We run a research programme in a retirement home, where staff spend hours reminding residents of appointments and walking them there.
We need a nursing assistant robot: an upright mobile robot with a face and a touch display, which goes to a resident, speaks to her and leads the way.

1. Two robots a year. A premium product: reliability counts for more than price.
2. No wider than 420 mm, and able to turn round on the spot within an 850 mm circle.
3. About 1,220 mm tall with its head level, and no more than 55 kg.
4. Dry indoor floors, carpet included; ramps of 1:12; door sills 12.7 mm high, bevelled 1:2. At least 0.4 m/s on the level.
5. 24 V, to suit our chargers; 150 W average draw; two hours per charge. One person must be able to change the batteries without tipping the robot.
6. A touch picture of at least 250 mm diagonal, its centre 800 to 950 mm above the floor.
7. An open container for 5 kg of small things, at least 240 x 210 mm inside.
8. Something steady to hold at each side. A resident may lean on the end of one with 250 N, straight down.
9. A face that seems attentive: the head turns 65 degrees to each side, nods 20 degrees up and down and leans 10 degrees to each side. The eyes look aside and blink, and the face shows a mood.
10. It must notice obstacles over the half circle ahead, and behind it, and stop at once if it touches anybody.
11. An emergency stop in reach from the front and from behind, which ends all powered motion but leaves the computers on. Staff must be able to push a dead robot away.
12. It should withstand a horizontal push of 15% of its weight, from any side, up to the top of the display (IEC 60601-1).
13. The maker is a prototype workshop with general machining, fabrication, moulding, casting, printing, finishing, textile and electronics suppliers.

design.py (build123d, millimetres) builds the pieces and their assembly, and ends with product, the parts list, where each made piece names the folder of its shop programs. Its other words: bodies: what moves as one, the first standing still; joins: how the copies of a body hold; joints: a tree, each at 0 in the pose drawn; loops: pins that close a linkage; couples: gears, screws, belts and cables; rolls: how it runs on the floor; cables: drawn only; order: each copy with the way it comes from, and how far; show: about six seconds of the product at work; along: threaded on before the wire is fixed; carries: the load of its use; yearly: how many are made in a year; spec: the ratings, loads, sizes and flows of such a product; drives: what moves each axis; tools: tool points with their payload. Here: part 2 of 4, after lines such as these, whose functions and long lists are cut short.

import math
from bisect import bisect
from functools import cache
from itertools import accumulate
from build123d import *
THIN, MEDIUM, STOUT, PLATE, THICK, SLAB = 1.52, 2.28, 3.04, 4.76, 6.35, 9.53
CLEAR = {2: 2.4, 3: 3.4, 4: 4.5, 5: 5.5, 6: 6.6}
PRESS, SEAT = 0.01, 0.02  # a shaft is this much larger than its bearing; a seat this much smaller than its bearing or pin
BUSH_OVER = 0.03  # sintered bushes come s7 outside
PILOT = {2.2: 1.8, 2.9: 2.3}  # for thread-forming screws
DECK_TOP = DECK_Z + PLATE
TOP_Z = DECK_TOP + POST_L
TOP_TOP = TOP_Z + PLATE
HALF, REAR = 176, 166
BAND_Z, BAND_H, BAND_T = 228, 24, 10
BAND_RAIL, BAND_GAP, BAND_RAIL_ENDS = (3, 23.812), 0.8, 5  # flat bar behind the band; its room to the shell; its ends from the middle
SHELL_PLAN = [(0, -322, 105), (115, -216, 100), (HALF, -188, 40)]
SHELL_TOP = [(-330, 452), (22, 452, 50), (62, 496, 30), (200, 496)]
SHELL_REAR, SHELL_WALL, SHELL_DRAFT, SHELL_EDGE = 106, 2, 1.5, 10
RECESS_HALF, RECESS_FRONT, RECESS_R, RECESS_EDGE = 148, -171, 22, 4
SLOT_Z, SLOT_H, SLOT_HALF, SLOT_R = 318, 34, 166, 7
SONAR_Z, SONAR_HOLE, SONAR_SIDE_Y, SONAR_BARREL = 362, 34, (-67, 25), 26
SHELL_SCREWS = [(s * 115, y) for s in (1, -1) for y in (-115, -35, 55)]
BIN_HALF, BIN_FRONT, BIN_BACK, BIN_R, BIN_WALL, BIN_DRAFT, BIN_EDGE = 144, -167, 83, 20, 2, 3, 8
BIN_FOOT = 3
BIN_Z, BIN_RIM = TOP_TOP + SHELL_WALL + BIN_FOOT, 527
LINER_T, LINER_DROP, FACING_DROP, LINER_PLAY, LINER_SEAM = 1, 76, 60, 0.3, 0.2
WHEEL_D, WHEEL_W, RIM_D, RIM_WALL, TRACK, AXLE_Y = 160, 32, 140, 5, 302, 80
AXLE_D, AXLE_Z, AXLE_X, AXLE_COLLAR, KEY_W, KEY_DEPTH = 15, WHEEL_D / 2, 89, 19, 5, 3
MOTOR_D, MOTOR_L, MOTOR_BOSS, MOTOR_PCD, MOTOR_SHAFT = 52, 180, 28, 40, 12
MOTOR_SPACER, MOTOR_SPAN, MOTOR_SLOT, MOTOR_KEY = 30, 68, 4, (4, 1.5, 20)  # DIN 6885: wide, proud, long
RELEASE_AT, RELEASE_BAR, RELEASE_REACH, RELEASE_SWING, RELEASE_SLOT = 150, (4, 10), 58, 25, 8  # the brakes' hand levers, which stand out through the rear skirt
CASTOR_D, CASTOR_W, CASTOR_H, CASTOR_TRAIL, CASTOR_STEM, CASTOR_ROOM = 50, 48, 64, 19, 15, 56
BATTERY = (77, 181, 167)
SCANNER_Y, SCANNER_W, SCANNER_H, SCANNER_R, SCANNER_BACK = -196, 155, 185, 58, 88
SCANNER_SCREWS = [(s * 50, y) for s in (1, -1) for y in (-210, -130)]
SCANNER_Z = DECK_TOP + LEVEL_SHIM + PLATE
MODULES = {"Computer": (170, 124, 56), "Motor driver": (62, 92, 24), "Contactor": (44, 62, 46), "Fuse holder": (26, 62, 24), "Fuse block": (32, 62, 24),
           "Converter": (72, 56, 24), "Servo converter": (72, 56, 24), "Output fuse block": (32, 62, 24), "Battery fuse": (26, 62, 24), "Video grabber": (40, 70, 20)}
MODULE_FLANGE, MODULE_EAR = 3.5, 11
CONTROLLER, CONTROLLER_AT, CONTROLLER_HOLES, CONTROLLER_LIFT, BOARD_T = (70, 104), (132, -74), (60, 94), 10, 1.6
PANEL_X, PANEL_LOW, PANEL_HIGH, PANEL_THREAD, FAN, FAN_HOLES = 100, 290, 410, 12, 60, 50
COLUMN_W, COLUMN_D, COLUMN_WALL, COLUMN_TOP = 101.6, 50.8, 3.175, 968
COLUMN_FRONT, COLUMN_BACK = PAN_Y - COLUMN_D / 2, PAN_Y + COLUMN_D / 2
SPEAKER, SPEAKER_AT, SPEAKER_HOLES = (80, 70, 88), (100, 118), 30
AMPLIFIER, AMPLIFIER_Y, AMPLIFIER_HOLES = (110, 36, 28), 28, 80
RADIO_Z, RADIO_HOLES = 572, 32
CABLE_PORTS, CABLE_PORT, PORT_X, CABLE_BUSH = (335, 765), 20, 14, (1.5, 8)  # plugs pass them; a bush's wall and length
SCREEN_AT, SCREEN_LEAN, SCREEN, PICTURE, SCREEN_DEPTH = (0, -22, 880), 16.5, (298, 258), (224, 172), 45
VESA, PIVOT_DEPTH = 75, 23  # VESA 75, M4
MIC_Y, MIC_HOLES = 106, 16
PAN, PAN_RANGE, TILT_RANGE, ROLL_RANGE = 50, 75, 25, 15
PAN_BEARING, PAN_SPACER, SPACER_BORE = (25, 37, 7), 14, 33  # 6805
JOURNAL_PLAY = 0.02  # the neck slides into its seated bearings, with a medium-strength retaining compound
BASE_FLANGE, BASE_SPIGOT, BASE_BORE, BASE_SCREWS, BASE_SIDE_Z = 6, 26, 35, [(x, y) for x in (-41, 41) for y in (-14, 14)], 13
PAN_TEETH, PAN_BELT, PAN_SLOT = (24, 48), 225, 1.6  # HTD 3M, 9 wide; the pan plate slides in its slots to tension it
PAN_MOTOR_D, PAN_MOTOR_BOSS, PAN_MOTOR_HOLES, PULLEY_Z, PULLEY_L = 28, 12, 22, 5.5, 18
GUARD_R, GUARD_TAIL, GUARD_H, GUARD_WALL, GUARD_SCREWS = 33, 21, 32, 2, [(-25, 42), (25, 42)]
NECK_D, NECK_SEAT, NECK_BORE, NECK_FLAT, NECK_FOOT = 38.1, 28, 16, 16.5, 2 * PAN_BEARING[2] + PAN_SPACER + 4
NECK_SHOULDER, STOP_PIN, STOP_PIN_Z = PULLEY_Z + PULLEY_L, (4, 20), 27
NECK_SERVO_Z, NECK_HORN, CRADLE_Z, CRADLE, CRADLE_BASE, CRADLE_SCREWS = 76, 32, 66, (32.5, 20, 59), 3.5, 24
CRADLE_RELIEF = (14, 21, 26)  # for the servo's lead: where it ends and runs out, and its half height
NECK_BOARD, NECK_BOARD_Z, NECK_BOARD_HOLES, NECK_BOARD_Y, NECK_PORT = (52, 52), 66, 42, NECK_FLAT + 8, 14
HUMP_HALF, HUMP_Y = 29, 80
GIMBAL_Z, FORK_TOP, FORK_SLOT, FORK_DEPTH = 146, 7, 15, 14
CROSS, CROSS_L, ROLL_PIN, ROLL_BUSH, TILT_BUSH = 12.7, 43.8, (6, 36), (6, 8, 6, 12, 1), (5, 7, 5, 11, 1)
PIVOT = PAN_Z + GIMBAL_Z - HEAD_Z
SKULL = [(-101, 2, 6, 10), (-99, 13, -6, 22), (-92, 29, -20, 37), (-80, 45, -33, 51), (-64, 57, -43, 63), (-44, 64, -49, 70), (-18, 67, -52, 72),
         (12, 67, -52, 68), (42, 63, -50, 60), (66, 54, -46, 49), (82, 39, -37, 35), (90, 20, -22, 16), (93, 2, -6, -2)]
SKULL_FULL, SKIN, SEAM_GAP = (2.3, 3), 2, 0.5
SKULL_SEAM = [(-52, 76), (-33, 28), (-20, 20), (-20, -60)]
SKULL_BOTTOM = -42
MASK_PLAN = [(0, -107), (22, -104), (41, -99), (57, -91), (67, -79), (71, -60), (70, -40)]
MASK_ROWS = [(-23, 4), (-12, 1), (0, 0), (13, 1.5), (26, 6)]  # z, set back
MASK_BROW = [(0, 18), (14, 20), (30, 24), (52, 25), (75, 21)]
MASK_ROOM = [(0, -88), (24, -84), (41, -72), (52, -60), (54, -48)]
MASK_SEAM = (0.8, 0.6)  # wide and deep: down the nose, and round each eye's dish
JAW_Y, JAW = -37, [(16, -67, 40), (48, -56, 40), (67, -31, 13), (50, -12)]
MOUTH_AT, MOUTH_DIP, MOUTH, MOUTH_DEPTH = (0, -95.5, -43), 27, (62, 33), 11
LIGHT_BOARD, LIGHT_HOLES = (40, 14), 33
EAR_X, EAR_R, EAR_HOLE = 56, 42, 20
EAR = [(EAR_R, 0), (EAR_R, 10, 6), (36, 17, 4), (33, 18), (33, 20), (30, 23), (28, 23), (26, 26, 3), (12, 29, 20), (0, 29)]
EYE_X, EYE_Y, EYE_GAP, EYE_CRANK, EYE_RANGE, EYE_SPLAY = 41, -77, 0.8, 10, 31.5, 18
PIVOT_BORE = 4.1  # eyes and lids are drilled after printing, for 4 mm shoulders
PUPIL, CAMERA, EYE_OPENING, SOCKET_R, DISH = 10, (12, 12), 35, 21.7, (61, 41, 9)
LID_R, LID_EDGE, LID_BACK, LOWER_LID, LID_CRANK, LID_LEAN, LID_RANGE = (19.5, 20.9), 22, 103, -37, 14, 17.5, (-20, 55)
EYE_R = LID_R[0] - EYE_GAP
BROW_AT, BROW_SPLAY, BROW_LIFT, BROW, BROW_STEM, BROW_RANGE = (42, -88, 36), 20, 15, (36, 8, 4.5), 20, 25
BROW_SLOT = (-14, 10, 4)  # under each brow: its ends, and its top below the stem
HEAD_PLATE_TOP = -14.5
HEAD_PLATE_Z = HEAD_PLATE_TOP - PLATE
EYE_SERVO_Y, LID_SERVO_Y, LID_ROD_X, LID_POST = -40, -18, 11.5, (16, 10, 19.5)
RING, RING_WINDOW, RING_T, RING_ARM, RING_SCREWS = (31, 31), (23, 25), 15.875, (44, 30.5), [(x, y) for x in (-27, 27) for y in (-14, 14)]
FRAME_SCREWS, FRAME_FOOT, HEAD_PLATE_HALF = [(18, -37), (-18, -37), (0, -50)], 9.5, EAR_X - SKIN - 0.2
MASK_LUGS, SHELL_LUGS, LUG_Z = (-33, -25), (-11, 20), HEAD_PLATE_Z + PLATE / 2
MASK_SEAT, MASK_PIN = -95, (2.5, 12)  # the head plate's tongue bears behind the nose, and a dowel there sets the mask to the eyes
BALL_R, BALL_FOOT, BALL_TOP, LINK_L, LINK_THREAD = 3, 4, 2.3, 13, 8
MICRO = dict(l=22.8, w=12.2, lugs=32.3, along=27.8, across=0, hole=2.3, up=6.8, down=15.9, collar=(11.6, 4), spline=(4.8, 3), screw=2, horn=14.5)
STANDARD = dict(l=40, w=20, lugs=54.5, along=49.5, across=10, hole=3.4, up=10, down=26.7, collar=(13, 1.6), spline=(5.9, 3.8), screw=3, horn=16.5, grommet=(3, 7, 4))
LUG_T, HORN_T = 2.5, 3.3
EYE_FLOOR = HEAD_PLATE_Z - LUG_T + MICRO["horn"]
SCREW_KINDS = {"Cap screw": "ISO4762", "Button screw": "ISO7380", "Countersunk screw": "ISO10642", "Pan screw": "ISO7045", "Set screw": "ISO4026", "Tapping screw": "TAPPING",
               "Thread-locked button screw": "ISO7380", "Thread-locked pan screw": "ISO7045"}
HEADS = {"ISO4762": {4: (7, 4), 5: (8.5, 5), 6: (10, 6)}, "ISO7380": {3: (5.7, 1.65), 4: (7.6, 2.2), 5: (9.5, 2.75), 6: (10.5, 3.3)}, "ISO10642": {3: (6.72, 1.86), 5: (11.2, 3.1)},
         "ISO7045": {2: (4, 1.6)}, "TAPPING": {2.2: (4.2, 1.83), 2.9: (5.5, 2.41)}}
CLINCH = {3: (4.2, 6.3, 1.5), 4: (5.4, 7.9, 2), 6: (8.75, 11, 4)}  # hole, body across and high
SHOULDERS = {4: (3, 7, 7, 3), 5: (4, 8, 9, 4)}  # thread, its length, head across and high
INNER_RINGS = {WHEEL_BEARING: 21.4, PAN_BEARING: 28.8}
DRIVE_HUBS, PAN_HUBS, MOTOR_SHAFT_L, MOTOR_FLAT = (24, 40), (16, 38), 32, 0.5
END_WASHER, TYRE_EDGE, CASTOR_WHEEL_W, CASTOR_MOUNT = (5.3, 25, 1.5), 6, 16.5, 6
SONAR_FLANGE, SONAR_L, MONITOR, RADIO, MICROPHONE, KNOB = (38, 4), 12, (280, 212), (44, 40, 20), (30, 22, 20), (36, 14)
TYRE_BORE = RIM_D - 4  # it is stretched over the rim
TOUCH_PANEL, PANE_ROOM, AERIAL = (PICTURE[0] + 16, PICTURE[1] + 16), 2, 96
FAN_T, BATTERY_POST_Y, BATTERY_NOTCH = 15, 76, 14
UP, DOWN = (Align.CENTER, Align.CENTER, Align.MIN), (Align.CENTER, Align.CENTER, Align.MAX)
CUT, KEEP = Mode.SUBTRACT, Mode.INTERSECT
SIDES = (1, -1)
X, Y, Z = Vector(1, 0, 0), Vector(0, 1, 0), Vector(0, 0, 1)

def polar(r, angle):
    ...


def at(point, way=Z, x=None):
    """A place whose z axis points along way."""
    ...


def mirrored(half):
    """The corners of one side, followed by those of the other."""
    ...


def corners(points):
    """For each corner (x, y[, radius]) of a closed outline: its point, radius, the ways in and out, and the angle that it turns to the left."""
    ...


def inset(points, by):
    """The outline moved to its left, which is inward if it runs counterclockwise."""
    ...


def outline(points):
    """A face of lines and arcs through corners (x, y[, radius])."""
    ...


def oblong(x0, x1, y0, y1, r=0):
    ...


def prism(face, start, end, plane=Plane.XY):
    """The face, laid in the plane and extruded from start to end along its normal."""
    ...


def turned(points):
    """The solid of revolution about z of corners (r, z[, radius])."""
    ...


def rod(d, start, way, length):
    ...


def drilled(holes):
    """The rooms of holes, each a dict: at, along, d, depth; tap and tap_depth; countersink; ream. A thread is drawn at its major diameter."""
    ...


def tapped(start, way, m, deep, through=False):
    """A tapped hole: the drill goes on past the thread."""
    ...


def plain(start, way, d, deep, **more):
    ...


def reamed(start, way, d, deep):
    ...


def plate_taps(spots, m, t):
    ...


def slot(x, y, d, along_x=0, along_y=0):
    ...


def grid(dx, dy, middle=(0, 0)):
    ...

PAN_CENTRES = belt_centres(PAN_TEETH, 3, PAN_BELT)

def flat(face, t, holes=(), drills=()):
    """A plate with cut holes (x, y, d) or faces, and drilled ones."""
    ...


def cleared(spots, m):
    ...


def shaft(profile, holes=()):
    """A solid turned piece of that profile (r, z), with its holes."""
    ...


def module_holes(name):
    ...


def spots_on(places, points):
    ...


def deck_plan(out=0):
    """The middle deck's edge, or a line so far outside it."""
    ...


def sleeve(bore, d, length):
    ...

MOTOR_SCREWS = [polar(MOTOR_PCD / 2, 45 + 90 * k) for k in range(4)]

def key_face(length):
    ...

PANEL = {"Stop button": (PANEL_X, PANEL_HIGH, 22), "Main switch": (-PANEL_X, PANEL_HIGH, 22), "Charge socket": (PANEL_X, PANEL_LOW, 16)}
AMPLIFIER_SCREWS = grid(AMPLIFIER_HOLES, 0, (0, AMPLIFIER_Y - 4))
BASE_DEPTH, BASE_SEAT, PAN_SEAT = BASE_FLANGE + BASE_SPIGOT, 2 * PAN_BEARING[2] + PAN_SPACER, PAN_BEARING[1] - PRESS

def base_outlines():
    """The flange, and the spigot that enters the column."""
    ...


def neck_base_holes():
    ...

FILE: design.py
def make_neck_base():
    flange, spigot = base_outlines()
    r = PAN_SEAT / 2
    with BuildPart() as base:
        add([prism(outline(flange), -BASE_FLANGE, 0), prism(outline(spigot), -BASE_DEPTH, -BASE_FLANGE)])
        add(turned([(0, 0), (r + 0.5, 0), (r, -0.5), (r, -BASE_SEAT), (BASE_BORE / 2, -BASE_SEAT), (BASE_BORE / 2, -BASE_DEPTH), (0, -BASE_DEPTH)]), mode=CUT)
        add(drilled(sum(neck_base_holes(), [])), mode=CUT)
    return base.part


SPACER_D = PAN_BEARING[1] - 0.2


def make_bearing_spacer():
    return sleeve(SPACER_BORE, SPACER_D, PAN_SPACER)


def make_pan_plate():
    face = outline(mirrored([(COLUMN_W / 2, -GUARD_R - 1, 8), (COLUMN_W / 2, 28, 10), (34, 48, 10), (GUARD_TAIL + 1, PAN_CENTRES + GUARD_TAIL + 1, 16)]))
    slots = [slot(x, y, CLEAR[4], along_y=PAN_SLOT) for x, y in BASE_SCREWS]
    return flat(face, STOUT, [(0, 0, SPACER_BORE + 1), (0, PAN_CENTRES, PAN_MOTOR_BOSS + 1), *slots, *cleared(grid(PAN_MOTOR_HOLES, 0, (0, PAN_CENTRES)) + GUARD_SCREWS, 3)])


def guard_face(by):
    with BuildSketch() as face:
        with Locations((0, 0)):
            Circle(GUARD_R - by)
        with Locations((0, PAN_CENTRES)):
            Circle(GUARD_TAIL - by)
        lean = math.degrees(math.asin((GUARD_R - GUARD_TAIL) / PAN_CENTRES))
        (a, b), (c, d) = polar(GUARD_R - by, lean), polar(GUARD_TAIL - by, lean)
        add(outline(mirrored([(a, b), (c, PAN_CENTRES + d)])))
    return face.sketch.face()


def make_belt_guard():
    ceiling = GUARD_H - GUARD_WALL
    with BuildPart() as guard:
        add(prism(guard_face(0), 0, GUARD_H))
        fillet(guard.edges().group_by(Axis.Z)[-1], 4)
        add([prism(guard_face(GUARD_WALL), 0, ceiling - 1), prism(guard_face(GUARD_WALL + 1.5), 0, ceiling), rod(NECK_D + 1.4 + PAN_SLOT, (0, 0, 0), Z, GUARD_H)], mode=CUT)
        add([rod(8, (x, y, 0), Z, 12) for x, y in GUARD_SCREWS])
        add([rod(PILOT[2.9], (x, y, 0), Z, 9) for x, y in GUARD_SCREWS], mode=CUT)
        for s in SIDES:  # the lugs that stop the neck's pin 5 degrees past its range
            lug = outline(oblong(23, GUARD_R - 1.5, *sorted((-s * 2, -s * 8))))
            add(Rot(0, 0, 90 - s * (PAN_RANGE + 5)) * prism(lug, STOP_PIN_Z - STOUT - 2.5, ceiling + 0.5))
        add(rod(5, (0, PAN_CENTRES, STOP_PIN_Z - STOUT), Y, GUARD_TAIL + 1), mode=CUT)  # for the home sensor's lead
    return guard.part


NECK_TOP = GIMBAL_Z + FORK_TOP
NECK_GROOVE = (23.9, -BASE_SEAT - 1.3, -BASE_SEAT)  # DIN 471, 25
CRADLE_SPOTS = [CRADLE_Z + z for z, _ in grid(CRADLE_SCREWS, 0)]
BOARD_SPOTS = [NECK_BOARD_Z + z for z, _ in grid(NECK_BOARD_HOLES, 0)]
FLAT_Z = (CRADLE_Z - CRADLE[2] / 2 - 0.3, CRADLE_Z + CRADLE[2] / 2 + 0.3)


def neck_profile():
    r = (PAN_BEARING[0] - JOURNAL_PLAY) / 2
    return [(r - 0.6, -NECK_FOOT), (r, 0.6 - NECK_FOOT), (r, 0), (NECK_SEAT / 2 - 0.5, 0), (NECK_SEAT / 2, 0.5), (NECK_SEAT / 2, NECK_SHOULDER), (NECK_D / 2, NECK_SHOULDER), (NECK_D / 2, NECK_TOP - 3), (NECK_D / 2 - 3, NECK_TOP)]


def neck_bore():
    return plain((0, 0, -NECK_FOOT), Z, NECK_BORE, NECK_FOOT + NECK_BOARD_Z + 6)


def neck_port():
    """The looms leave the bore here with their plugs on, over a broken edge."""
    return plain((0, NECK_FLAT, NECK_BOARD_Z), -Y, NECK_PORT, NECK_FLAT - 2, countersink=NECK_PORT + 2)


def neck_holes():
    r = NECK_D / 2
    return [reamed((0, r, GIMBAL_Z), -Y, ROLL_PIN[0] - SEAT, NECK_D), reamed((0, r, STOP_PIN_Z), -Y, STOP_PIN[0] - SEAT, 11),
            *[tapped((s * NECK_FLAT, 0, z), -X * s, 3, 8) for s in SIDES for z in CRADLE_SPOTS], *[tapped((0, NECK_FLAT, z), -Y, 3, 8) for z in BOARD_SPOTS]]


def fork_slot():
    return oblong(-FORK_SLOT / 2, FORK_SLOT / 2, GIMBAL_Z - FORK_DEPTH, NECK_TOP + 12, 5)


def make_neck():
    d, z0, z1 = NECK_GROOVE
    with BuildPart() as neck:
        add(shaft(neck_profile(), [neck_bore()]))
        add(Pos(0, 0, z0) * sleeve(d, NECK_SEAT, z1 - z0), mode=CUT)
        add([Rot(0, 0, a) * prism(outline(oblong(NECK_FLAT, NECK_D, -NECK_D, NECK_D)), *FLAT_Z) for a in (0, 90, 180)], mode=CUT)
        add(prism(outline(fork_slot()), -NECK_D, NECK_D, Plane.YZ), mode=CUT)
        add(drilled([neck_port(), *neck_holes()]), mode=CUT)
    return neck.part


def cradle_outline():
    """From the side: x outward from the neck, y up."""
    (w, _, h), gap = CRADLE, STANDARD["l"] / 2 + 0.8
    end, run_out, half = CRADLE_RELIEF
    leg = [(CRADLE_BASE, half, 5), (end, half, 5), (run_out, gap, 2), (w, gap, 0.5), (w, h / 2, 1), (0, h / 2, 1)]
    return [*[(x, -y, r) for x, y, r in reversed(leg)], *leg]


def cradle_holes():
    lugs = [tapped((CRADLE[0], y, z), -X, 3, 8) for y, z in grid(STANDARD["along"], STANDARD["across"])]
    return lugs + [plain((0, y, 0), X, CLEAR[3], CRADLE_BASE + 1) for y, _ in grid(CRADLE_SCREWS, 0)]


def make_servo_cradle():
    with BuildPart() as cradle:
        with BuildSketch():
            add(outline(cradle_outline()))
        extrude(amount=CRADLE[1] / 2, both=True)
        add(drilled(cradle_holes()), mode=CUT)
    return cradle.part


def make_board_cover():
    z0, z1, face = FLAT_Z[0] + 0.8, FLAT_Z[1] + 0.5, NECK_BOARD_Y + BOARD_T
    side = [(0, z0), (HUMP_Y, z0, 5), (HUMP_Y, z0 + 26, 22), (HUMP_Y - 32, z1, 26), (0, z1)]
    with BuildPart() as cover:
        add(prism(outline(side), -HUMP_HALF, HUMP_HALF, Plane.YZ))
        chamfer([e for e in cover.edges().filter_by(Axis.X, reverse=True) if e.center().Y > 1], 1.5)
        add(prism(outline(inset(side, SKIN)), SKIN - HUMP_HALF, HUMP_HALF - SKIN, Plane.YZ), mode=CUT)
        add([rod(9, (0, face, z), Y, HUMP_Y) & prism(outline(inset(side, 1)), -10, 10, Plane.YZ) for z in BOARD_SPOTS])
        add([rod(d, (0, face + y, z), Y, HUMP_Y) for z in BOARD_SPOTS for d, y in ((CLEAR[3], 0), (6.2, 4))], mode=CUT)
        add([prism(outline(oblong(-HUMP_HALF - 5, HUMP_HALF + 5, -5, 13)), 0, 120), rod(NECK_D + 1, (0, 0, 0), Z, 120)], mode=CUT)
        add([prism(outline(oblong(x - 7, x + 7, 17, 49, 3)), z1 - 8, z1 + 1) for x in (-18, 18)], mode=CUT)  # the leads leave for the head
    return cover.part


def cross_holes():
    return [reamed((0, CROSS / 2, 0), -Y, ROLL_BUSH[1], CROSS), *[tapped((s * CROSS_L / 2, 0, 0), -X * s, 4, 10) for s in SIDES]]


def make_gimbal_cross():
    with BuildPart() as cross:
        Box(CROSS_L, CROSS, CROSS)
        add(drilled(cross_holes()), mode=CUT)
    return cross.part


# ---------------------------------------------------------------- inside the head


def ring_outlines():
    (w, l), (reach, y) = RING, RING_ARM
    return mirrored([(w, -l, 5), (w, y - 5.5, 5), (reach, y - 5.5, 1), (reach, y + 5.5, 1)]), oblong(-RING_WINDOW[0], RING_WINDOW[0], -RING_WINDOW[1], RING_WINDOW[1], 5)


def ring_holes():
    sides = [h for s in SIDES for h in (reamed((s * RING[0], 0, PIVOT), -X * s, TILT_BUSH[1], RING[0] - RING_WINDOW[0]), tapped((s * RING_ARM[0], RING_ARM[1], PIVOT), -X * s, 2, 5))]
    return [tapped((x, y, HEAD_PLATE_Z), -Z, 3, 7) for x, y in RING_SCREWS], sides


def make_head_yoke():
    outer, window = ring_outlines()
    with BuildPart() as yoke:
        with BuildSketch(Plane.XY.offset(HEAD_PLATE_Z)):
            add(outline(outer))
            add(outline(window), mode=CUT)
        extrude(amount=-RING_T)
        add(drilled(sum(ring_holes(), [])), mode=CUT)
    return yoke.part


def servo_middle(kind):
    """The case's middle lies so far behind its output."""
    return (kind["w"] - kind["l"]) / 2


def servo_lugs(kind):
    return grid(kind["along"], kind["across"], (servo_middle(kind), 0))


def servo_window(kind):
    return outline(oblong(servo_middle(kind) - kind["l"] / 2 - 0.4, kind["w"] / 2 + 0.4, -kind["w"] / 2 - 0.4, kind["w"] / 2 + 0.4, 0.5))


def eye_servo_place(s):
    return at((s * EYE_X, EYE_SERVO_Y, HEAD_PLATE_Z - LUG_T), Z, -Y)


def lid_servo_place(s):
    return at((s * (LID_ROD_X - BALL_FOOT + MICRO["horn"] - HORN_T), LID_SERVO_Y, 0), -X * s, -Y)


def brow_servo_place(s):
    return brow_frame(s) * Pos(0, 0, -BROW_STEM - MICRO["up"] - MICRO["collar"][1])


LID_POST_SCREWS = grid(9, 0, (0, EYE_Y))


def head_plate_holes():
    edges = [tapped((s * HEAD_PLATE_HALF, y, PLATE / 2), -X * s, 2, 4.5) for s in SIDES for y in MASK_LUGS + SHELL_LUGS]
    return [*plate_taps(grid(2 * EYE_X, 0, (0, EYE_Y)), 3, PLATE), *plate_taps(spots_on([eye_servo_place(s) for s in SIDES], servo_lugs(MICRO)), 2, PLATE),
            *[plain((x, y, PLATE), -Z, CLEAR[3], PLATE + 1) for x, y in RING_SCREWS + FRAME_SCREWS + LID_POST_SCREWS], *edges,
            reamed((0, MASK_SEAT, PLATE / 2), Y, MASK_PIN[0] - SEAT, MASK_PIN[1] / 2)]


def make_head_plate():
    side = [(6, MASK_SEAT, 1), (9, EYE_Y - 6, 3), (9, -62, 4), (EYE_X - 5.5, -62, 4), (EYE_X - 5.5, EYE_Y - 5.5, 5), (EYE_X + 5.5, EYE_Y - 5.5, 5), (EYE_X + 5.5, -58, 4), (HEAD_PLATE_HALF, -46, 4), (HEAD_PLATE_HALF, 25, 3)]
    windows = [Pos(s * EYE_X, EYE_SERVO_Y) * Rot(0, 0, -90) * servo_window(MICRO) for s in SIDES]
    return flat(outline(mirrored(side)), PLATE, [outline(oblong(-18, 18, -21, 20, 5)), *windows], head_plate_holes())


def lid_post_holes():
    return [tapped((LID_POST[0] / 2, 0, -HEAD_PLATE_TOP), -X, 3, LID_POST[0], True), *[tapped((x, 0, 0), Z, 3, 7) for x, _ in LID_POST_SCREWS]]


def make_lid_post():
    with BuildPart() as post:
        Box(*LID_POST, align=UP)
        add(drilled(lid_post_holes()), mode=CUT)
    return post.part


def make_face_frame():
    foot = HEAD_PLATE_TOP + FRAME_FOOT
    with BuildPart() as frame:
        add(prism(outline(mirrored([(8, -69, 3), (8, -56, 3), (24, -44, 3), (24, -30.5)])), HEAD_PLATE_TOP, foot))
        add(prism(outline(oblong(-4, 4, -69, -58, 2)), foot, BROW_AT[2] + 8.5))  # the spine
        for s in SIDES:
            brow, lid = brow_servo_place(s), lid_servo_place(s)
            add(brow * prism(outline(oblong(-29, 12, -8.5, 8.5, 2)), -5, 0))
            add(brow * prism(servo_window(MICRO), -6, 1), mode=CUT)
            add([brow * rod(PILOT[2.2], (x, y, 0), -Z, 6) for x, y in servo_lugs(MICRO)], mode=CUT)
            face = abs(lid.position.X) - LUG_T
            arm = [(face + 2.5, HEAD_PLATE_TOP), (23.5, HEAD_PLATE_TOP), (23.5, -6.6), (face, -6.6), (face, 4), (face - 4.5, 4), (face - 4.5, -9), (face + 2.5, -10.5)]
            add(prism(outline([(s * x, z) for x, z in arm]), -4.5, 31, Plane.XZ))
            add(lid * prism(outline(oblong(servo_middle(MICRO) - MICRO["l"] / 2 - 0.3, MICRO["w"] / 2 + 0.3, -6.6, 6.6)), 0, 10), mode=CUT)
            add([lid * rod(PILOT[2.2], (x, y, LUG_T), Z, 6) for x, y in servo_lugs(MICRO)], mode=CUT)
        add([rod(PILOT[2.9], (x, y, HEAD_PLATE_TOP), Z, FRAME_FOOT) for x, y in FRAME_SCREWS], mode=CUT)
    return frame.part


# ---------------------------------------------------------------- circuit boards


def board(size, holes, d, window=0):
    with BuildPart() as pcb:
        with BuildSketch():
            RectangleRounded(*size, 2)
            with Locations(*holes):
                Circle(d / 2, mode=CUT)
            if window:
                Circle(window / 2, mode=CUT)
        extrude(amount=BOARD_T)
    return pcb.part


def make_base_controller():
    return board(CONTROLLER, grid(*CONTROLLER_HOLES), 3.2)


def make_head_servo_board():
    # The looms come through its window to sockets on its front
    return board(NECK_BOARD, grid(0, NECK_BOARD_HOLES), 3.2, NECK_PORT)


def make_mouth_light_board():
    return board(LIGHT_BOARD, grid(LIGHT_HOLES, 0), 2.4)


# ---------------------------------------------------------------- white shell, bin and band


def shell_plan(rear, r=0):
    return mirrored([*SHELL_PLAN, (HALF, rear, r)])


def shell_inset(z):
    return (z - DECK_TOP) * math.tan(math.radians(SHELL_DRAFT))


def sonar_places():
    """Each sonar behind the shell: z points out through its hole, the origin is on the shell's face."""
    places = []
    for k, (p, r, a, b, turn) in enumerate(corners(inset(shell_plan(REAR), shell_inset(SONAR_Z)))):
        if k in (0, 2, 5):
            out = (a - b).normalized()
            places.append((p - out * (r / math.cos(turn / 2) - r), out, 12 if k else 6))
    places += [(Vector(s * (HALF - shell_inset(SONAR_Z)), y), X * s, 5) for s in SIDES for y in SONAR_SIDE_Y]
    return [(at(p + Z * SONAR_Z, out, Z.cross(out)), back) for p, out, back in places]


@cache
def shell_body(wall):
    """The shell's outside, or the tool under its wall; both run on past its trimmed edges."""
    low, high, far = DECK_TOP - 6, 510, SHELL_REAR + 20
    top = inset([*SHELL_TOP, (200, 0), (-330, 0)], -wall)
    with BuildPart() as body:
        add(Solid.make_loft([Pos(0, 0, z) * outline(inset(shell_plan(far), wall + shell_inset(z))).outer_wire() for z in (low, high)], ruled=True))
        add(prism(outline(top), -200, 200, Plane.YZ), mode=KEEP)
        rim = [e for e in body.edges() if e.bounding_box().min.Z > TOP_Z and e.bounding_box().min.Y < SHELL_REAR and e.bounding_box().size.Y > 1]
        fillet(rim, SHELL_EDGE - wall)
        floor = TOP_TOP + SHELL_WALL - wall
        add(Solid.make_loft([Pos(0, 0, z) * outline(inset(oblong(-RECESS_HALF, RECESS_HALF, RECESS_FRONT, 200, RECESS_R), -wall - (z - floor) / 40)).outer_wire() for z in (floor, high)], ruled=True), mode=CUT)
        boxes = [(e, e.bounding_box()) for e in body.edges()]
        lip = [e for e, b in boxes if b.min.Z > floor + 3 and b.min.Y < SHELL_REAR and b.min.Y > RECESS_FRONT - 5 and max(-b.min.X, b.max.X) < RECESS_HALF + 6]
        fillet(lip, RECESS_EDGE - wall)
    return body.part


NOTCH = oblong(-COLUMN_W / 2 - 2, COLUMN_W / 2 + 2, COLUMN_FRONT - 2, SHELL_REAR + 8, 5)


def shell_holes():
    sonars = [plain((p * Pos(0, 0, 1)).position, -p.z_axis.direction, SONAR_HOLE, 12, angle=180) for p, _ in sonar_places()]
    return sonars + [plain((x, y, TOP_TOP + SHELL_WALL), -Z, 5.5, 4) for x, y in SHELL_SCREWS]


def make_white_shell():
    with BuildPart() as shell:
        add(shell_body(0))
        add(shell_body(SHELL_WALL), mode=CUT)
        add(prism(outline(oblong(-200, 200, -330, SHELL_REAR)), DECK_TOP + 0.5, 520), mode=KEEP)
        add(prism(outline(oblong(-SLOT_HALF, SLOT_HALF, SLOT_Z - SLOT_H / 2, SLOT_Z + SLOT_H / 2, SLOT_R)), 140, 300, Plane.XZ), mode=CUT)
        add(prism(outline(NOTCH), TOP_Z, TOP_TOP + 6), mode=CUT)
        add(drilled(shell_holes()), mode=CUT)
    return shell.part


BIN_PLAN = oblong(-BIN_HALF, BIN_HALF, BIN_FRONT, BIN_BACK, BIN_R)


def bin_plan(z, by):
    return Pos(0, 0, z) * outline(inset(BIN_PLAN, by + (BIN_RIM - z) * math.tan(math.radians(BIN_DRAFT))))


def bin_body(wall, top):
    with BuildPart() as body:
        loft([bin_plan(BIN_Z + wall, wall), bin_plan(top, wall)], ruled=True)
        fillet(body.edges().group_by(Axis.Z)[0], BIN_EDGE - wall)
    return body.part


def make_bin():
    with BuildPart() as tub:
        add(bin_body(0, BIN_RIM))
        add(bin_body(BIN_WALL, BIN_RIM + 1), mode=CUT)
    return tub.part


# The bin's cuff is three pieces of cloth, sewn together along the rim; seam allowances and hems are left off
LINER_OUT = -LINER_PLAY - LINER_T
FACING_OUT = BIN_WALL + LINER_PLAY + FACING_DROP * math.tan(math.radians(BIN_DRAFT))


def cloth_band(by, drop):
    """A strip that hangs from the rim, so far inside the bin's edge; its ends meet behind."""
    with BuildPart() as strip:
        with BuildSketch(Plane.XY.offset(BIN_RIM)):
            add(outline(inset(BIN_PLAN, by)))
            add([outline(inset(BIN_PLAN, by + LINER_T)), outline(oblong(-LINER_SEAM / 2, LINER_SEAM / 2, 0, BIN_BACK + 5))], mode=CUT)
        extrude(amount=-drop)
    return strip.part


def make_bin_liner():
    return cloth_band(LINER_OUT, LINER_DROP)


def make_liner_facing():
    return cloth_band(FACING_OUT, FACING_DROP)


def make_liner_binding():
    return flat(outline(inset(BIN_PLAN, LINER_OUT)), LINER_T, [outline(inset(BIN_PLAN, FACING_OUT + LINER_T))])


def make_band():
    # A bought safety edge, stuck to its rail; its ends meet behind. Its contacts are left solid
    back = REAR + BAND_GAP + BAND_RAIL[0]
    with BuildPart() as band:
        add(prism(outline(deck_plan(BAND_RAIL[0] + BAND_T)), 0, BAND_H))
        fillet(band.edges().filter_by(Axis.Z, reverse=True), BAND_T - 2)
        add([prism(outline(deck_plan(BAND_RAIL[0])), 0, BAND_H), prism(outline(oblong(-0.5, 0.5, back - 1, back + 20)), 0, BAND_H)], mode=CUT)
    return band.part


# ---------------------------------------------------------------- the head's skin


def skull_section(y, half, bottom, top):
    """A section across the skull, fuller below its widest line than above."""
    mid, edges = bottom + (top - bottom) * 0.45, []
    for high, power in zip((top - mid, bottom - mid), SKULL_FULL):
        turns = [k * math.pi / 400 for k in range(401)]
        fine = [Vector(half * math.copysign(abs(math.cos(t)) ** (2 / power), math.cos(t)), y, mid + high * abs(math.sin(t)) ** (2 / power) * (0 < k < 400)) for k, t in enumerate(turns)]
        run = [0, *accumulate((b - a).length for a, b in zip(fine, fine[1:]))]
        spots = [(bisect(run, s := run[-1] * k / 10) - 1, s) for k in range(1, 10)]
        points = [fine[0], *(fine[i] + (fine[i + 1] - fine[i]) * ((s - run[i]) / (run[i + 1] - run[i])) for i, s in spots), fine[-1]]
        edges.append(Edge.make_spline(points, [Z * math.copysign(run[-1] / 10, way * high) for way in (1, -1)], parameters=list(range(11)), scale=False))
    return Wire(edges)


@cache
def skull(wall):
    rows = []
    for k, (y, half, bottom, top) in enumerate(SKULL):
        a, b = SKULL[max(k - 1, 0)], SKULL[min(k + 1, len(SKULL) - 1)]
        lean = math.atan2(b[1] - a[1], b[0] - a[0])
        side = wall * math.cos(lean)
        rows.append(skull_section(y + wall * math.sin(lean), half - side, bottom + side, top - side))
    return Solid.make_loft(rows)


def ear_pockets(grow, deeper=0):
    return [rod(2 * (EAR_R + 0.4 + grow), (s * (EAR_X - grow - deeper), 0, 0), X * s, 40) for s in SIDES]


@cache
def skull_shell():
    return skull(0).cut(*ear_pockets(0)).cut(skull(SKIN).cut(*ear_pockets(SKIN)))


@cache
def mask_front():
    """All that lies under the mask's top edge."""
    ridge = Edge.make_spline([Vector(x, z) for x, z in mirrored(MASK_BROW[::-1])])
    x, z = MASK_BROW[-1]
    return prism(Face(Wire([ridge, *Wire.make_polygon([(-x, z), (-x, -70), (x, -70), (x, z)], close=False).edges()])), 0, 120, Plane.XZ)


def eye_frame(s):
    """At the eye's centre: z looks out through the mask's opening, y is up."""
    out = Vector(*polar(1, s * EYE_SPLAY - 90))
    return at((s * EYE_X, EYE_Y, 0), out, Z.cross(out))


def brow_frame(s):
    out = Vector(*polar(1, s * BROW_SPLAY - 90))
    return at((s * BROW_AT[0], *BROW_AT[1:]), out, Z.cross(out) * s)


def mouth_frame():
    return Location(MOUTH_AT, (90 + MOUTH_DIP, 0, 0))


def lid_wedge(low, high):
    """What lies between two elevations, seen along the lids' axis."""
    return prism(outline([(0, 0), *[(-y, z) for y, z in (polar(40, a) for a in (low, (low + high) / 2, high))]]), -30, 30, Plane.YZ)


def ball(r):
    return Solid.make_sphere(r, Plane(origin=(0, 0, 0), x_dir=(0, 1, 0), z_dir=(1, 0, 0)))


def make_forehead():
    with BuildPart() as forehead:
        add(skull_shell())
        add(prism(outline([*SKULL_SEAM[:3], (-20, 10), (-120, 10), (-120, 76)]), -80, 80, Plane.YZ), mode=KEEP)
        add([mask_front(), *ear_pockets(0)], mode=CUT)
        for s in SIDES:
            window = outline(oblong(*BROW_SLOT[:2], *sorted((-s * BROW_SLOT[2], -s * BROW_AT[2])), 1))
            add([brow_frame(s) * rod(9, (0, 0, 0), -Z, BROW_STEM + 2), brow_frame(s) * prism(window, -BROW_STEM - 2, 5)], mode=CUT)
    return forehead.part


def make_rear_shell():
    seam = [(y + SEAM_GAP, max(z, SKULL_BOTTOM)) for y, z in SKULL_SEAM]
    with BuildPart() as shell:
        add(skull_shell())
        add(prism(outline([*seam, (100, SKULL_BOTTOM), (100, 76)]), -80, 80, Plane.YZ), mode=KEEP)
        add(prism(outline([(-25, -60), (46, -60), (46, -31, 6), (16, -31, 4), (12, -37.5, 4), (-25, -37.5)]), -80, 80, Plane.YZ), mode=CUT)  # the neck's pushrods pass here
        add([rod(EAR_HOLE, (-80, 0, 0), X, 160), *[rod(CLEAR[2], (-80, y, LUG_Z), X, 160) for y in SHELL_LUGS]], mode=CUT)
    return shell.part


def mask_section(z, back):
    edges = []
    for s in SIDES:
        points = [Vector(s * x * (1 - back / 110), y + back * (y - MASK_PLAN[-1][1]) / (MASK_PLAN[0][1] - MASK_PLAN[-1][1]), z) for x, y in MASK_PLAN]
        edges.append(Edge.make_spline(points))
    return Wire([*edges, Edge.make_line(edges[0] @ 1, edges[1] @ 1)])


def mask_holes():
    return [plain((0, MASK_SEAT, LUG_Z), -Y, MASK_PIN[0] + 0.1, MASK_PIN[1] / 2 + 0.5)]


def make_eye_mask():
    rim = math.sqrt(SOCKET_R**2 - EYE_OPENING**2 / 4)
    blank, (wide, deep) = Solid.make_loft([mask_section(*row) for row in MASK_ROWS]), MASK_SEAM
    with BuildPart() as mask:
        add(blank)
        add(block(wide, 30, MASK_ROWS[0][0], MASK_BROW[0][1] + 1, middle=(0, MASK_PLAN[0][1])) - Pos(0, deep) * blank, mode=CUT)
        add(mask_front(), mode=KEEP)
        add(ear_pockets(0), mode=CUT)
        add(prism(outline(mirrored([*MASK_ROOM, (MASK_ROOM[-1][0], -30)])), -30, 30), mode=CUT)
        add(prism(outline(oblong(-23, 23, MASK_SEAT, -70, 4)), -20.5, 15.5), mode=CUT)  # room for the lids' cranks
        add(prism(outline(oblong(-12, 12, -85, -70, 3)), -30, 0), mode=CUT)
        add(prism(outline(oblong(-9, 9, -26, -21.5, 1)), 90, 110, Plane.XZ), mode=CUT)  # the notch over the mouth
        for s in SIDES:
            centre, eye = Pos(s * EYE_X, EYE_Y, 0), eye_frame(s)
            add(prism(outline(oblong(-92, -70, 0, 17.4, 2)), s * (LID_ROD_X - 2), s * (LID_ROD_X + 2), Plane.YZ), mode=CUT)
            plan = oblong(-DISH[0] / 2, DISH[0] / 2, -DISH[1] / 2, DISH[1] / 2, DISH[1] / 2 - 1)
            oval, inner = (prism(Pos(-s * DISH[2], 0) * outline(inset(plan, by)), 5, 40) for by in (0, wide))
            add(eye * (oval - inner) - Pos(-eye.z_axis.direction * deep) * blank, mode=CUT)
            add(eye * (oval & turned([(0, rim - 0.7), (EYE_OPENING / 2, rim - 0.7), (45, rim + 2), (45, 30), (0, 30)])), mode=CUT)
            add([centre * turned([(0, -SOCKET_R, 0), (SOCKET_R, -SOCKET_R, SOCKET_R), (SOCKET_R, 40), (0, 40)]).rotate(Axis.X, -90), eye * rod(EYE_OPENING + 1, (0, 0, 0), Z, 30)], mode=CUT)
            add(centre * prism(outline(oblong(-2.2, 2.2, -2.2, 30, 2.1)), -25, -20), mode=CUT)  # for the tip of the eye's pivot
            lower = (ball(SOCKET_R + 0.3) - ball(LID_R[0] + 0.1)) & lid_wedge(-68, LOWER_LID)
            add(centre * (lower & Solid.make_box(38, 40, 40, Plane((-19, -40, -40)))))
            tab = outline(oblong(MASK_ROOM[-1][1] + 1, MASK_LUGS[1] + 4, LUG_Z - 5.5, LUG_Z + 2.7, 1))
            add(prism(tab, s * (EAR_X - SKIN), s * EAR_X, Plane.YZ))
        add([*[rod(CLEAR[2], (-80, y, LUG_Z), X, 160) for y in MASK_LUGS], *drilled(mask_holes())], mode=CUT)
    return mask.part


def jaw_body(wall):
    side = inset([(-10, JAW[0][1]), *JAW, (-10, JAW[-1][1])], wall)
    return Pos(0, JAW_Y) * Rot(0, 0, 90) * turned([(0, side[0][1]), *side[1:-1], (0, side[-1][1])])


def mouth_oval(grow, start, end):
    return mouth_frame() * prism(Face(Wire([Edge.make_ellipse(MOUTH[0] / 2 + grow, MOUTH[1] / 2 + grow)])), start, end)


def make_jaw():
    with BuildPart() as jaw:
        add(jaw_body(0))
        add(jaw_body(SKIN) - mouth_oval(2, -MOUTH_DEPTH - SKIN, 10), mode=CUT)
        add([mouth_oval(0.4, -MOUTH_DEPTH, 10), mouth_oval(-3, -MOUTH_DEPTH - 5, 10)], mode=CUT)
        add(prism(outline([(-120, -70), (-32, -70), (SKULL_SEAM[-1][0], -45), (SKULL_SEAM[-1][0], MASK_ROWS[0][0]), (-120, MASK_ROWS[0][0])]), -80, 80, Plane.YZ), mode=KEEP)
        add([*ear_pockets(0, 6), prism(outline(oblong(-36, 36, -43, 40, 30)), -70, -45)], mode=CUT)  # the neck passes here
    return jaw.part


LIPS_SEAT = oblong(-9, 9, -4, 5, 3)


def make_mouth_panel():
    with BuildPart() as panel:
        add(mouth_oval(0, -MOUTH_DEPTH, -1.5))
        add(Pos(0, -1.2, -0.4) * jaw_body(0), mode=KEEP)
        add(mouth_frame() * prism(outline(LIPS_SEAT), -MOUTH_DEPTH, 0), mode=CUT)  # the lights shine through here
        add([mouth_frame() * rod(PILOT[2.2], (x, 0, -MOUTH_DEPTH), Z, 6) for x, _ in grid(LIGHT_HOLES, 0)], mode=CUT)
    return panel.part


def lip(half, width, bow):
    """A lip from corner to corner: half-round sections along a bow."""
    sections = []
    for u in (-1, -0.9, -0.6, 0, 0.6, 0.9, 1):
        r = width * (0.25 + 0.75 * math.sqrt(1 - u**2))
        a, b, top = [Vector(u * half, bow * u**4 + y, z) for y, z in ((-r, 0), (r, 0), (0, 1.2 * r))]
        sections.append(Wire([Edge.make_three_point_arc(a, top, b), Edge.make_line(b, a)]))
    return Solid.make_loft(sections)


def make_lips():
    with BuildPart() as lips:
        add([Pos(0, 3.6) * lip(14.5, 4.6, 1.5), Pos(0, -3.6) * lip(12.5, 4.6, 1)])
        add([Pos(s * 15, 6) * Rot(0, 0, s * 35) * lip(5, 3, 0.8) for s in SIDES])  # the corners of its smile
        add(prism(outline(inset(LIPS_SEAT, 0.2)), -3, 0.5))  # spigot
    return lips.part

def make_ear():
    inside = [(0, 27), (12, 27), (25, 23.5), (31, 17), (EAR_R - SKIN, 9), (EAR_R - SKIN, 0)]
    stem = EAR_HOLE / 2 - 0.2
    with BuildPart() as ear:
        add(turned([*EAR, *inside]))
        # three snap fingers, whose ramps draw it onto the shell and let go at about 12 N
        fingers = turned([(stem - 2.2, -SKIN - 3.4), (stem - 0.4, -SKIN - 3.4), (stem + 1, -SKIN - 0.9), (stem + 1, -SKIN - 0.5), (stem, -SKIN + 0.1), (stem, 27.5), (stem - 2.2, 27.5)])
        add([fingers & Rot(0, 0, a) * Solid.make_box(20, 8, 40, Plane((0, -4, -10))) for a in (0, 120, 240)])
    return ear.part


def eye_holes():
    return [plain((0, 0, HEAD_PLATE_TOP + 0.2), Z, PIVOT_BORE, 6, countersink=PIVOT_BORE + 0.6)]


def make_eyeball():
    with BuildPart() as eye:
        add(ball(EYE_R))
        add(Solid.make_box(40, 25, 29.3, Plane((-20, -20, HEAD_PLATE_TOP + 0.2))), mode=KEEP)
        add(ball(EYE_R - SKIN) & Solid.make_box(40, 20, 30, Plane((-20, -5.5, EYE_FLOOR))), mode=CUT)
        add(prism(outline(oblong(-EYE_CRANK - 3, EYE_CRANK + 3, -3.5, 8)), 4, 20), mode=CUT)  # way for the screwdriver
        add([rod(PUPIL, (0, 0, 0), -Y, 20), rod(CAMERA[0] + 0.2, (0, 0, 0), -Y, CAMERA[1] + 4.6)], mode=CUT)
        add([rod(7.6, (0, 0, HEAD_PLATE_TOP + 5.8), Z, 3), *drilled(eye_holes())], mode=CUT)
        add([rod(PILOT[2.2], (s * EYE_CRANK, 0, EYE_FLOOR), -Z, 8) for s in SIDES], mode=CUT)
    return eye.part


LID_HUB = LID_POST[0] / 2 + 0.2 - EYE_X


def lid_holes(s):
    return [plain((s * LID_HUB, 0, 0), X * s, PIVOT_BORE, 10)]


def lid(s):
    """The upper lid about its eye's centre, with hub and crank toward the nose."""
    hub, crank = LID_HUB, LID_ROD_X + BALL_FOOT - EYE_X
    tip = polar(LID_CRANK, 90 - LID_LEAN)
    with BuildPart() as part:
        add((ball(LID_R[1]) - ball(LID_R[0])) & lid_wedge(LID_EDGE, LID_BACK))
        add([at((0, 0, 0), X * k) * turned([(0, 0), (5, 25), (0, 25)]) for k in SIDES], mode=CUT)  # its ends are cut square
        add(prism(outline([(-6, 2), (-3, -3), (4, -3), (tip[0] + 3, tip[1] - 1), (tip[0] + 2.5, tip[1] + 3, 2), (tip[0] - 3, tip[1] + 3, 2), (-8, 6)]), crank, crank + 4, Plane.YZ))
        add(prism(outline([(-8, 6), (-6.5, 4.5), (1, 6), (1.5, 9), (-4, 9.5)]), crank + 3, -17.5, Plane.YZ) - ball(LID_R[0]))
        add([rod(8.4, (hub, 0, 0), X, 9.6), rod(4.8, (crank, *tip), X, 6.7)])
        add([rod(7.6, (hub + 9.6, 0, 0), X, 3.6), Solid.make_box(3, 20, 7, Plane((hub + 9.6, -10, -5)))], mode=CUT)  # room for its pivot's head
        add([rod(PILOT[2.2], (crank, *tip), X, 7), *drilled(lid_holes(1))], mode=CUT)
        if s < 0:
            mirror(about=Plane.YZ, mode=Mode.REPLACE)
    return part.part


def make_left_lid():
    return lid(1)


def make_right_lid():
    return lid(-1)


BROW_SCREW_Z = 17 - BROW_STEM


def make_brow():
    inner, half = -BROW[0] * 0.4, BROW[1] / 2
    with BuildPart() as brow:
        with BuildSketch():
            add(outline([(inner, -half, 2.5), (inner + BROW[0], -half * 0.6, 2), (inner + BROW[0], half * 0.6, 2), (inner, half, 2.5)]))
        extrude(amount=BROW[2])
        chamfer(brow.edges().group_by(Axis.Z)[-1], 0.6)
        Cylinder(3.7, BROW_STEM - 0.3, align=DOWN)
        add([rod(MICRO["spline"][0] - 0.08, (0, 0, -BROW_STEM), Z, MICRO["spline"][1]), rod(CLEAR[2], (0, 0, -BROW_STEM), Z, 30)], mode=CUT)  # the spline cuts its own teeth, and the screw clamps the stem on it
        add(rod(4.4, (0, 0, BROW_SCREW_Z), Z, 10), mode=CUT)
    return brow.part


# ---------------------------------------------------------------- bought parts


def hexagon(af):
    return outline([polar(af / math.sqrt(3), 60 * k) for k in range(6)])


def block(w, l, z0, z1, r=0, middle=(0, 0)):
    return prism(outline(oblong(middle[0] - w / 2, middle[0] + w / 2, middle[1] - l / 2, middle[1] + l / 2, r)), z0, z1)


def solid(adds, cuts=()):
    with BuildPart() as part:
        add(adds)
        if cuts:
            add(cuts, mode=CUT)
    return part.part


def make_screw(name):
    kind, size = name.rsplit(" ", 1)
    standard, (m, length) = SCREW_KINDS[kind], map(float, size.lstrip("M").split("x"))
    if standard == "ISO4026":
        return solid(rod(m, (0, 0, 0), -Z, length), prism(hexagon(m / 2), -m / 2, 0))
    (d, k), r = HEADS[standard][m], m / 2
    head = {"ISO4762": [(r, 0), (d / 2, 0), (d / 2, k - 0.4), (d / 2 - 0.4, k), (0, k)], "ISO10642": [(r, -k), (d / 2, 0), (0, 0)]}.get(standard, [(r, 0), (d / 2, 0), (d / 2, 0.3 * k), (0.3 * d, k, k), (0, k)])
    top = head[-1][1]
    return solid(turned([(0, -length), (0.8 * r, -length), (r, 0.2 * r - length), *head]), prism(hexagon(0.6 * m), top - 0.6 * k, top))


def make_shoulder_screw(d, length):
    m, thread, across, high = SHOULDERS[d]
    steps = [(0, -length - thread), (m / 2, -length - thread), (m / 2, -length), (d / 2 - 0.01, -length), (d / 2 - 0.01, 0), (across / 2, 0), (across / 2, high), (0, high)]
    return solid(turned(steps), prism(hexagon(m - 0.5), 1, high))


def make_nut(m, af, high):
    return solid(prism(hexagon(af), 0, high), rod(m, (0, 0, 0), Z, high))


def make_clinch_nut(m):
    hole, d, h = CLINCH[m]
    return solid(turned([(m / 2, -0.9), (hole / 2, -0.9), (hole / 2, 0), (d / 2, 0), (d / 2, h), (m / 2, h)]))


def make_pin(d, length):
    return shaft([(d / 2 - 0.1 * d, 0), (d / 2, 0.1 * d), (d / 2, length - 0.1 * d), (d / 2 - 0.1 * d, length)])


def make_threaded_rod(length):
    return solid(rod(2, (0, 0, 0), -Z, length))


def make_key(length):
    return solid(prism(key_face(length), 0, KEY_W))


def make_circlip(groove, width, t, lug):
    """DIN 471: the lugs with their plier holes lie toward -y."""
    r, gap = groove / 2, groove / 6
    ears = grid(gap + lug, 0, (0, -math.sqrt((r + lug / 2) ** 2 - (gap + lug) ** 2 / 4)))
    lugs = block(gap + 2 * lug, groove, 0, t, middle=(0, -groove / 2)) & sleeve(groove, groove + 2 * lug, t)
    return solid([sleeve(groove, groove + 2 * width, t), lugs], [block(gap, groove, 0, t, middle=(0, -groove / 2)), *[rod(0.45 * lug, (x, y, 0), Z, t) for x, y in ears]])


def make_inner_ring(bearing):
    return sleeve(bearing[0], INNER_RINGS[bearing], bearing[2])


def make_outer_ring(bearing):
    return sleeve(INNER_RINGS[bearing] + 0.2, bearing[1], bearing[2])


def make_bush(bore, d, length, flange, t):
    """It hangs from the underside of its flange."""
    r = (d + BUSH_OVER) / 2
    return solid(turned([(bore / 2 + 0.02, t - length), (r - 0.3, t - length), (r, t - length + 0.5), (r, 0), (flange / 2, 0), (flange / 2, t), (bore / 2 + 0.02, t)]))


def make_cable_bush(hole, wall):
    """The wall lies under z = 0; slits make its barbed end springy."""
    (t, length), r, low = CABLE_BUSH, hole / 2 - 0.1, -wall - 0.05
    bore, flange = hole - 2 * t, hole + 2 * t
    side = [(bore / 2, -length), (r - 0.4, -length), (r + 0.5, low - 0.5), (r + 0.5, low), (r, low), (r, 0), (flange / 2, 0), (flange / 2, t, 0.6), (bore / 2, t, 1)]
    return solid(turned(side), [Rot(0, 0, a) * block(flange, t, -length, 0) for a in range(0, 180, 900 // hole)])


def make_foot():
    return shaft([(4.2, -BIN_FOOT), (5, 0)])


def make_tyre():
    return solid(turned([(TYRE_BORE / 2, 0), (WHEEL_D / 2, 0, TYRE_EDGE), (WHEEL_D / 2, WHEEL_W, TYRE_EDGE), (TYRE_BORE / 2, WHEEL_W)]))


def pulley_r(belt, teeth):
    return teeth * belt["pitch"] / (2 * math.pi) - belt["land"]


def make_pulley(belt, teeth, bore, hub, key=0):
    """The hub lies at z = 0, its set screw toward +y."""
    r, length, t = pulley_r(belt, teeth), belt["l"], belt["flange"]
    rim, low = r + 0.7 * belt["pitch"], belt["hub"]
    with BuildPart() as pulley:
        add(turned([(bore / 2, 0), (hub / 2, 0), (hub / 2, low), (rim, low), (rim, low + t), (r, low + t), (r, length - t), (rim, length - t), (rim, length), (bore / 2, length)]))
        add([rod(1.5 * belt["groove"], (*polar(r - belt["groove"] / 4, 360 / teeth * k), low + t), Z, length - low - 2 * t) for k in range(teeth)], mode=CUT)
        add(rod(belt["screw"], (0, 0, low / 2), Y, hub), mode=CUT)
        if key:  # DIN 6885
            add(prism(outline(oblong(0, bore / 2 + key / 2 - 0.2, -key / 2, key / 2)), 0, length), mode=CUT)
    return pulley.part


def make_belt(belt, teeth, centres):
    """Its back, from the large pulley at the origin to the small one along x."""
    faces = []
    for grow in (belt["land"] + belt["back"], 0):
        small, large = (pulley_r(belt, n) + grow for n in teeth)
        lean = math.degrees(math.acos((large - small) / centres))
        a, b = ([Vector(*polar(r, s * lean)) + X * x for s in SIDES] for r, x in ((large, 0), (small, centres)))
        arcs = [Edge.make_three_point_arc(a[0], -X * large, a[1]), Edge.make_three_point_arc(b[0], X * (centres + small), b[1])]
        faces.append(Face(Wire([*arcs, *map(Edge.make_line, a, b)])))
    middle = (belt["hub"] + belt["l"]) / 2
    return solid(*[prism(f, middle - belt["width"] / 2, middle + belt["width"] / 2) for f in faces])


def make_gearmotor(d, length, boss, shaft_d, holes, m):
    """Gearbox, motor and the cap over encoder and brake, behind the face at z = 0."""
    r, box, cap = d / 2, 0.33 * length, 0.72 * length
    body = turned([(0, -length), (r, -length, 2), (r, -cap), (r - 1, -cap), (r - 1, -box), (r, -box), (r, 0), (boss / 2, 0), (boss / 2, 2), (shaft_d / 2 + 0.05, 2), (shaft_d / 2 + 0.05, -12), (0, -12)])
    return solid(body, [rod(m, (x, y, 0), -Z, 2.5 * m) for x, y in holes])


def make_drive_motor():
    groove = Pos(0, 0, -RELEASE_AT - RELEASE_BAR[0] / 2 - 0.05) * sleeve(MOTOR_D - 8, MOTOR_D + 2, RELEASE_BAR[0] + 0.1)  # the brake's cam ring lies here
    return solid(make_gearmotor(MOTOR_D, MOTOR_L, MOTOR_BOSS, MOTOR_SHAFT, MOTOR_SCREWS, 4), groove)


def make_brake_lever():
    """A cam ring that lifts the brake's armature and stays where it is put; its lever points along x."""
    t, w = RELEASE_BAR
    bar = prism(slot(RELEASE_REACH / 2, 0, w, along_x=RELEASE_REACH - w), -t / 2, t / 2)
    return solid([rod(MOTOR_D, -Z * t / 2, Z, t), bar], rod(MOTOR_D - 7.9, -Z * t, Z, 2 * t))


def make_motor_shaft(d, length):
    return solid(rod(d, (0, 0, -11.9), Z, length + 11.9), block(d, d, 4, length, middle=(0, d - MOTOR_FLAT)))


def make_keyed_shaft():
    w, proud, length = MOTOR_KEY
    key = prism(slot(0, MOTOR_SHAFT_L - 3 - length / 2, w, along_y=length - w), 0, MOTOR_SHAFT / 2 + proud, Plane.YZ)
    return solid([rod(MOTOR_SHAFT, (0, 0, -11.9), Z, MOTOR_SHAFT_L + 11.9), key])


def make_castor_mount():
    low = CASTOR_H - CASTOR_MOUNT
    return solid([prism(hexagon(17), low, CASTOR_H), rod(8, Z * CASTOR_H, Z, CASTOR_STEM), rod(8, Z * low, -Z, 24)])


def make_castor_hood():
    """The wheels trail toward +y."""
    r, axle, web = CASTOR_D / 2, Vector(0, CASTOR_TRAIL, CASTOR_D / 2), CASTOR_W / 2 - CASTOR_WHEEL_W - 0.5
    hood = (rod(2 * r + 6, axle - X * CASTOR_W / 2, X, CASTOR_W) - rod(2 * r + 2, axle - X * CASTOR_W / 2, X, CASTOR_W)) & block(CASTOR_W, 2 * CASTOR_D, r + 6, CASTOR_H)
    body = [hood, rod(2 * r + 4, axle - X * web, X, 2 * web) & block(CASTOR_W, 2 * CASTOR_D, r - 9, CASTOR_H), rod(2 * web - 0.4, Z * r, Z, CASTOR_H - CASTOR_MOUNT - 0.05 - r)]
    return solid(body, [rod(8.1, Z * CASTOR_H, -Z, CASTOR_MOUNT + 24.1), rod(6.1, axle - X * CASTOR_W, X, 2 * CASTOR_W)])


def make_castor_wheels():
    inner, outer, r = CASTOR_W / 2 - CASTOR_WHEEL_W, CASTOR_W / 2, CASTOR_D / 2
    side = [(3, inner), (r, inner, 1), (r, outer, 3), (r - 6, outer), (r - 7, outer - 1.5), (0, outer - 1.5)]
    return solid(turned([*side, *[(p[0], -p[1], *p[2:]) for p in reversed(side)]]))


BATTERY_POSTS = grid(BATTERY[0] - 26, 0, (0, BATTERY_POST_Y))


def make_battery():
    w, l, h = BATTERY
    with BuildPart() as battery:
        add(block(w, l, 0, h, 3))
        add([block(26, 2 * (l / 2 - BATTERY_POST_Y), h - BATTERY_NOTCH, h, middle=p) for p in BATTERY_POSTS], mode=CUT)
        add([block(12, 2, h - BATTERY_NOTCH, h - 1, middle=p) for p in BATTERY_POSTS])
    return battery.part


def make_terminal_boot():
    """It is stretched over a terminal, whose top lies at z = 0."""
    return solid(block(15, 7, -12, 3, 2), [block(11.8, 1.8, -12, 0), rod(4.5, (0, 0, 0), Z, 3)])


SCAN_Z = SLOT_Z - SCANNER_Z


def make_scanner():
    half = SCANNER_W / 2
    plan = outline(mirrored([(36, -SCANNER_R, 20), (half, -14, 30), (half, SCANNER_BACK, 8)]))
    mouth = prism(outline(oblong(-half, half, -SCANNER_R, 12)), SCAN_Z - 32, SCAN_Z + 32)
    return solid(prism(plan, 0, SCANNER_H), [mouth, *[rod(5, (x, y - SCANNER_Y, 0), Z, 12) for x, y in SCANNER_SCREWS]])


def make_scanner_window():
    return solid(turned([(0, -32), (38, -32), (52, 32), (0, 32)]), block(120, 60, -32, 32, middle=(0, 42)))


def make_module(name):
    """A unit in its own housing, with two flanges."""
    w, l, h = MODULES[name]
    w, l = (w - 2 * MODULE_EAR, l) if name == "Computer" else (w, l - 2 * MODULE_EAR)
    ribs = [block(3, l, h - 5, h, middle=(x, 0)) for x in range(4 - int(w / 2), int(w / 2) - 3, 7)] if name in ("Computer", "Motor driver", "Converter", "Servo converter") else []
    return solid([block(*MODULES[name][:2], 0, MODULE_FLANGE, 2), block(w, l, MODULE_FLANGE, h, 2)], [*ribs, *[rod(CLEAR[4], (x, y, 0), Z, MODULE_FLANGE) for x, y in module_holes(name)]])


def make_sonar():
    r, t = SONAR_FLANGE[0] / 2, SONAR_FLANGE[1]
    return solid(turned([(0, -SONAR_L), (SONAR_BARREL / 2, -SONAR_L), (SONAR_BARREL / 2, 0), (r, 0), (r, t), (r - 2, t), (r - 2, t - 0.8), (0, t - 0.8)]))


def make_ring_nut(m):
    return make_nut(m, m + 5, 4)


PANEL_PARTS = {"Stop button": (42, [(14, 0), (14, 6), (9, 6), (9, 14), (20, 14), (20, 22, 5), (0, 25)]), "Main switch": (36, [(14.5, 0), (14.5, 5, 1), (10, 5), (9, 18, 2), (0, 18)]),
               "Charge socket": (16, [(9.5, 0), (9.5, 2), (8, 2), (8, 8), (6.5, 8), (6.5, 1), (0, 1)])}


def make_panel_part(name):
    (depth, front), r = PANEL_PARTS[name], PANEL[name][2] / 2
    back = [(0, -PANEL_THREAD)] if name == "Stop button" else [(0, -depth), (r - 1, -depth), (r - 1, -PANEL_THREAD)]
    return solid(turned([*back, (r, -PANEL_THREAD), (r, 0), *front]))


def make_stop_contacts():
    return shaft([(PANEL["Stop button"][2] / 2 - 1, z) for z in (-PANEL_PARTS["Stop button"][0], -PANEL_THREAD)])


def make_fan():
    blades = [Rot(0, 0, 360 / 7 * k) * Pos(19, 0, FAN_T / 2) * Rot(50, 0, 0) * block(16, 13, -0.5, 0.5) for k in range(7)]
    frame = block(FAN, FAN, 0, FAN_T, 4).cut(rod(FAN - 3, (0, 0, 0), Z, FAN_T), *[rod(CLEAR[4], (x, y, 0), Z, FAN_T) for x, y in grid(FAN_HOLES, FAN_HOLES)])
    return solid([frame, rod(26, (0, 0, 0), Z, FAN_T - 1), block(FAN - 2, 3, 0, 2), block(3, FAN - 2, 0, 2), *blades])


def make_speaker():
    w, l, h = SPEAKER
    cone = at((0, -l / 2, h / 2), Y) * turned([(0, 0), (32, 0), (32, 1.5), (28, 1.5), (10, 8), (0, 5)])
    return solid(block(w, l, 0, h, 6), [cone, *[rod(4, (x, y, 0), Z, 10) for x, y in grid(0, SPEAKER_HOLES)]])


def make_amplifier():
    w, l, h = AMPLIFIER
    return solid([block(w, l, 0, h, 3), rod(14, (0, -l / 2, h / 2), -Y, 8)], [rod(4, (x, y - AMPLIFIER_Y, 0), Z, 10) for x, y in AMPLIFIER_SCREWS])


def make_radio():
    w, l, h = RADIO
    aerial = Pos(-8, -12, h) * turned([(0, 0), (5, 0), (5, 14), (3.5, 16), (2.5, AERIAL, 2), (0, AERIAL)])
    return solid([block(w, l, 0, h, 3), aerial], [rod(CLEAR[3], (x, y, 0), Z, h) for x, y in grid(RADIO_HOLES, 0)])


def make_microphone():
    w, l, h = MICROPHONE
    return solid(block(w, l, 0, h, 4), [rod(10, (0, l / 2, h / 2), -Y, 1), *[rod(CLEAR[3], (x, y, 0), Z, h) for x, y in grid(MIC_HOLES, 0)]])


def make_monitor():
    return solid([block(*MONITOR, 14, SCREEN_DEPTH - 3, 4), block(200, 150, 0, 14, 10)], [rod(4, (x, y, 0), Z, 9) for x, y in grid(VESA, VESA)])


def make_touch_panel():
    return solid(block(*TOUCH_PANEL, SCREEN_DEPTH - 3, SCREEN_DEPTH - 0.2))
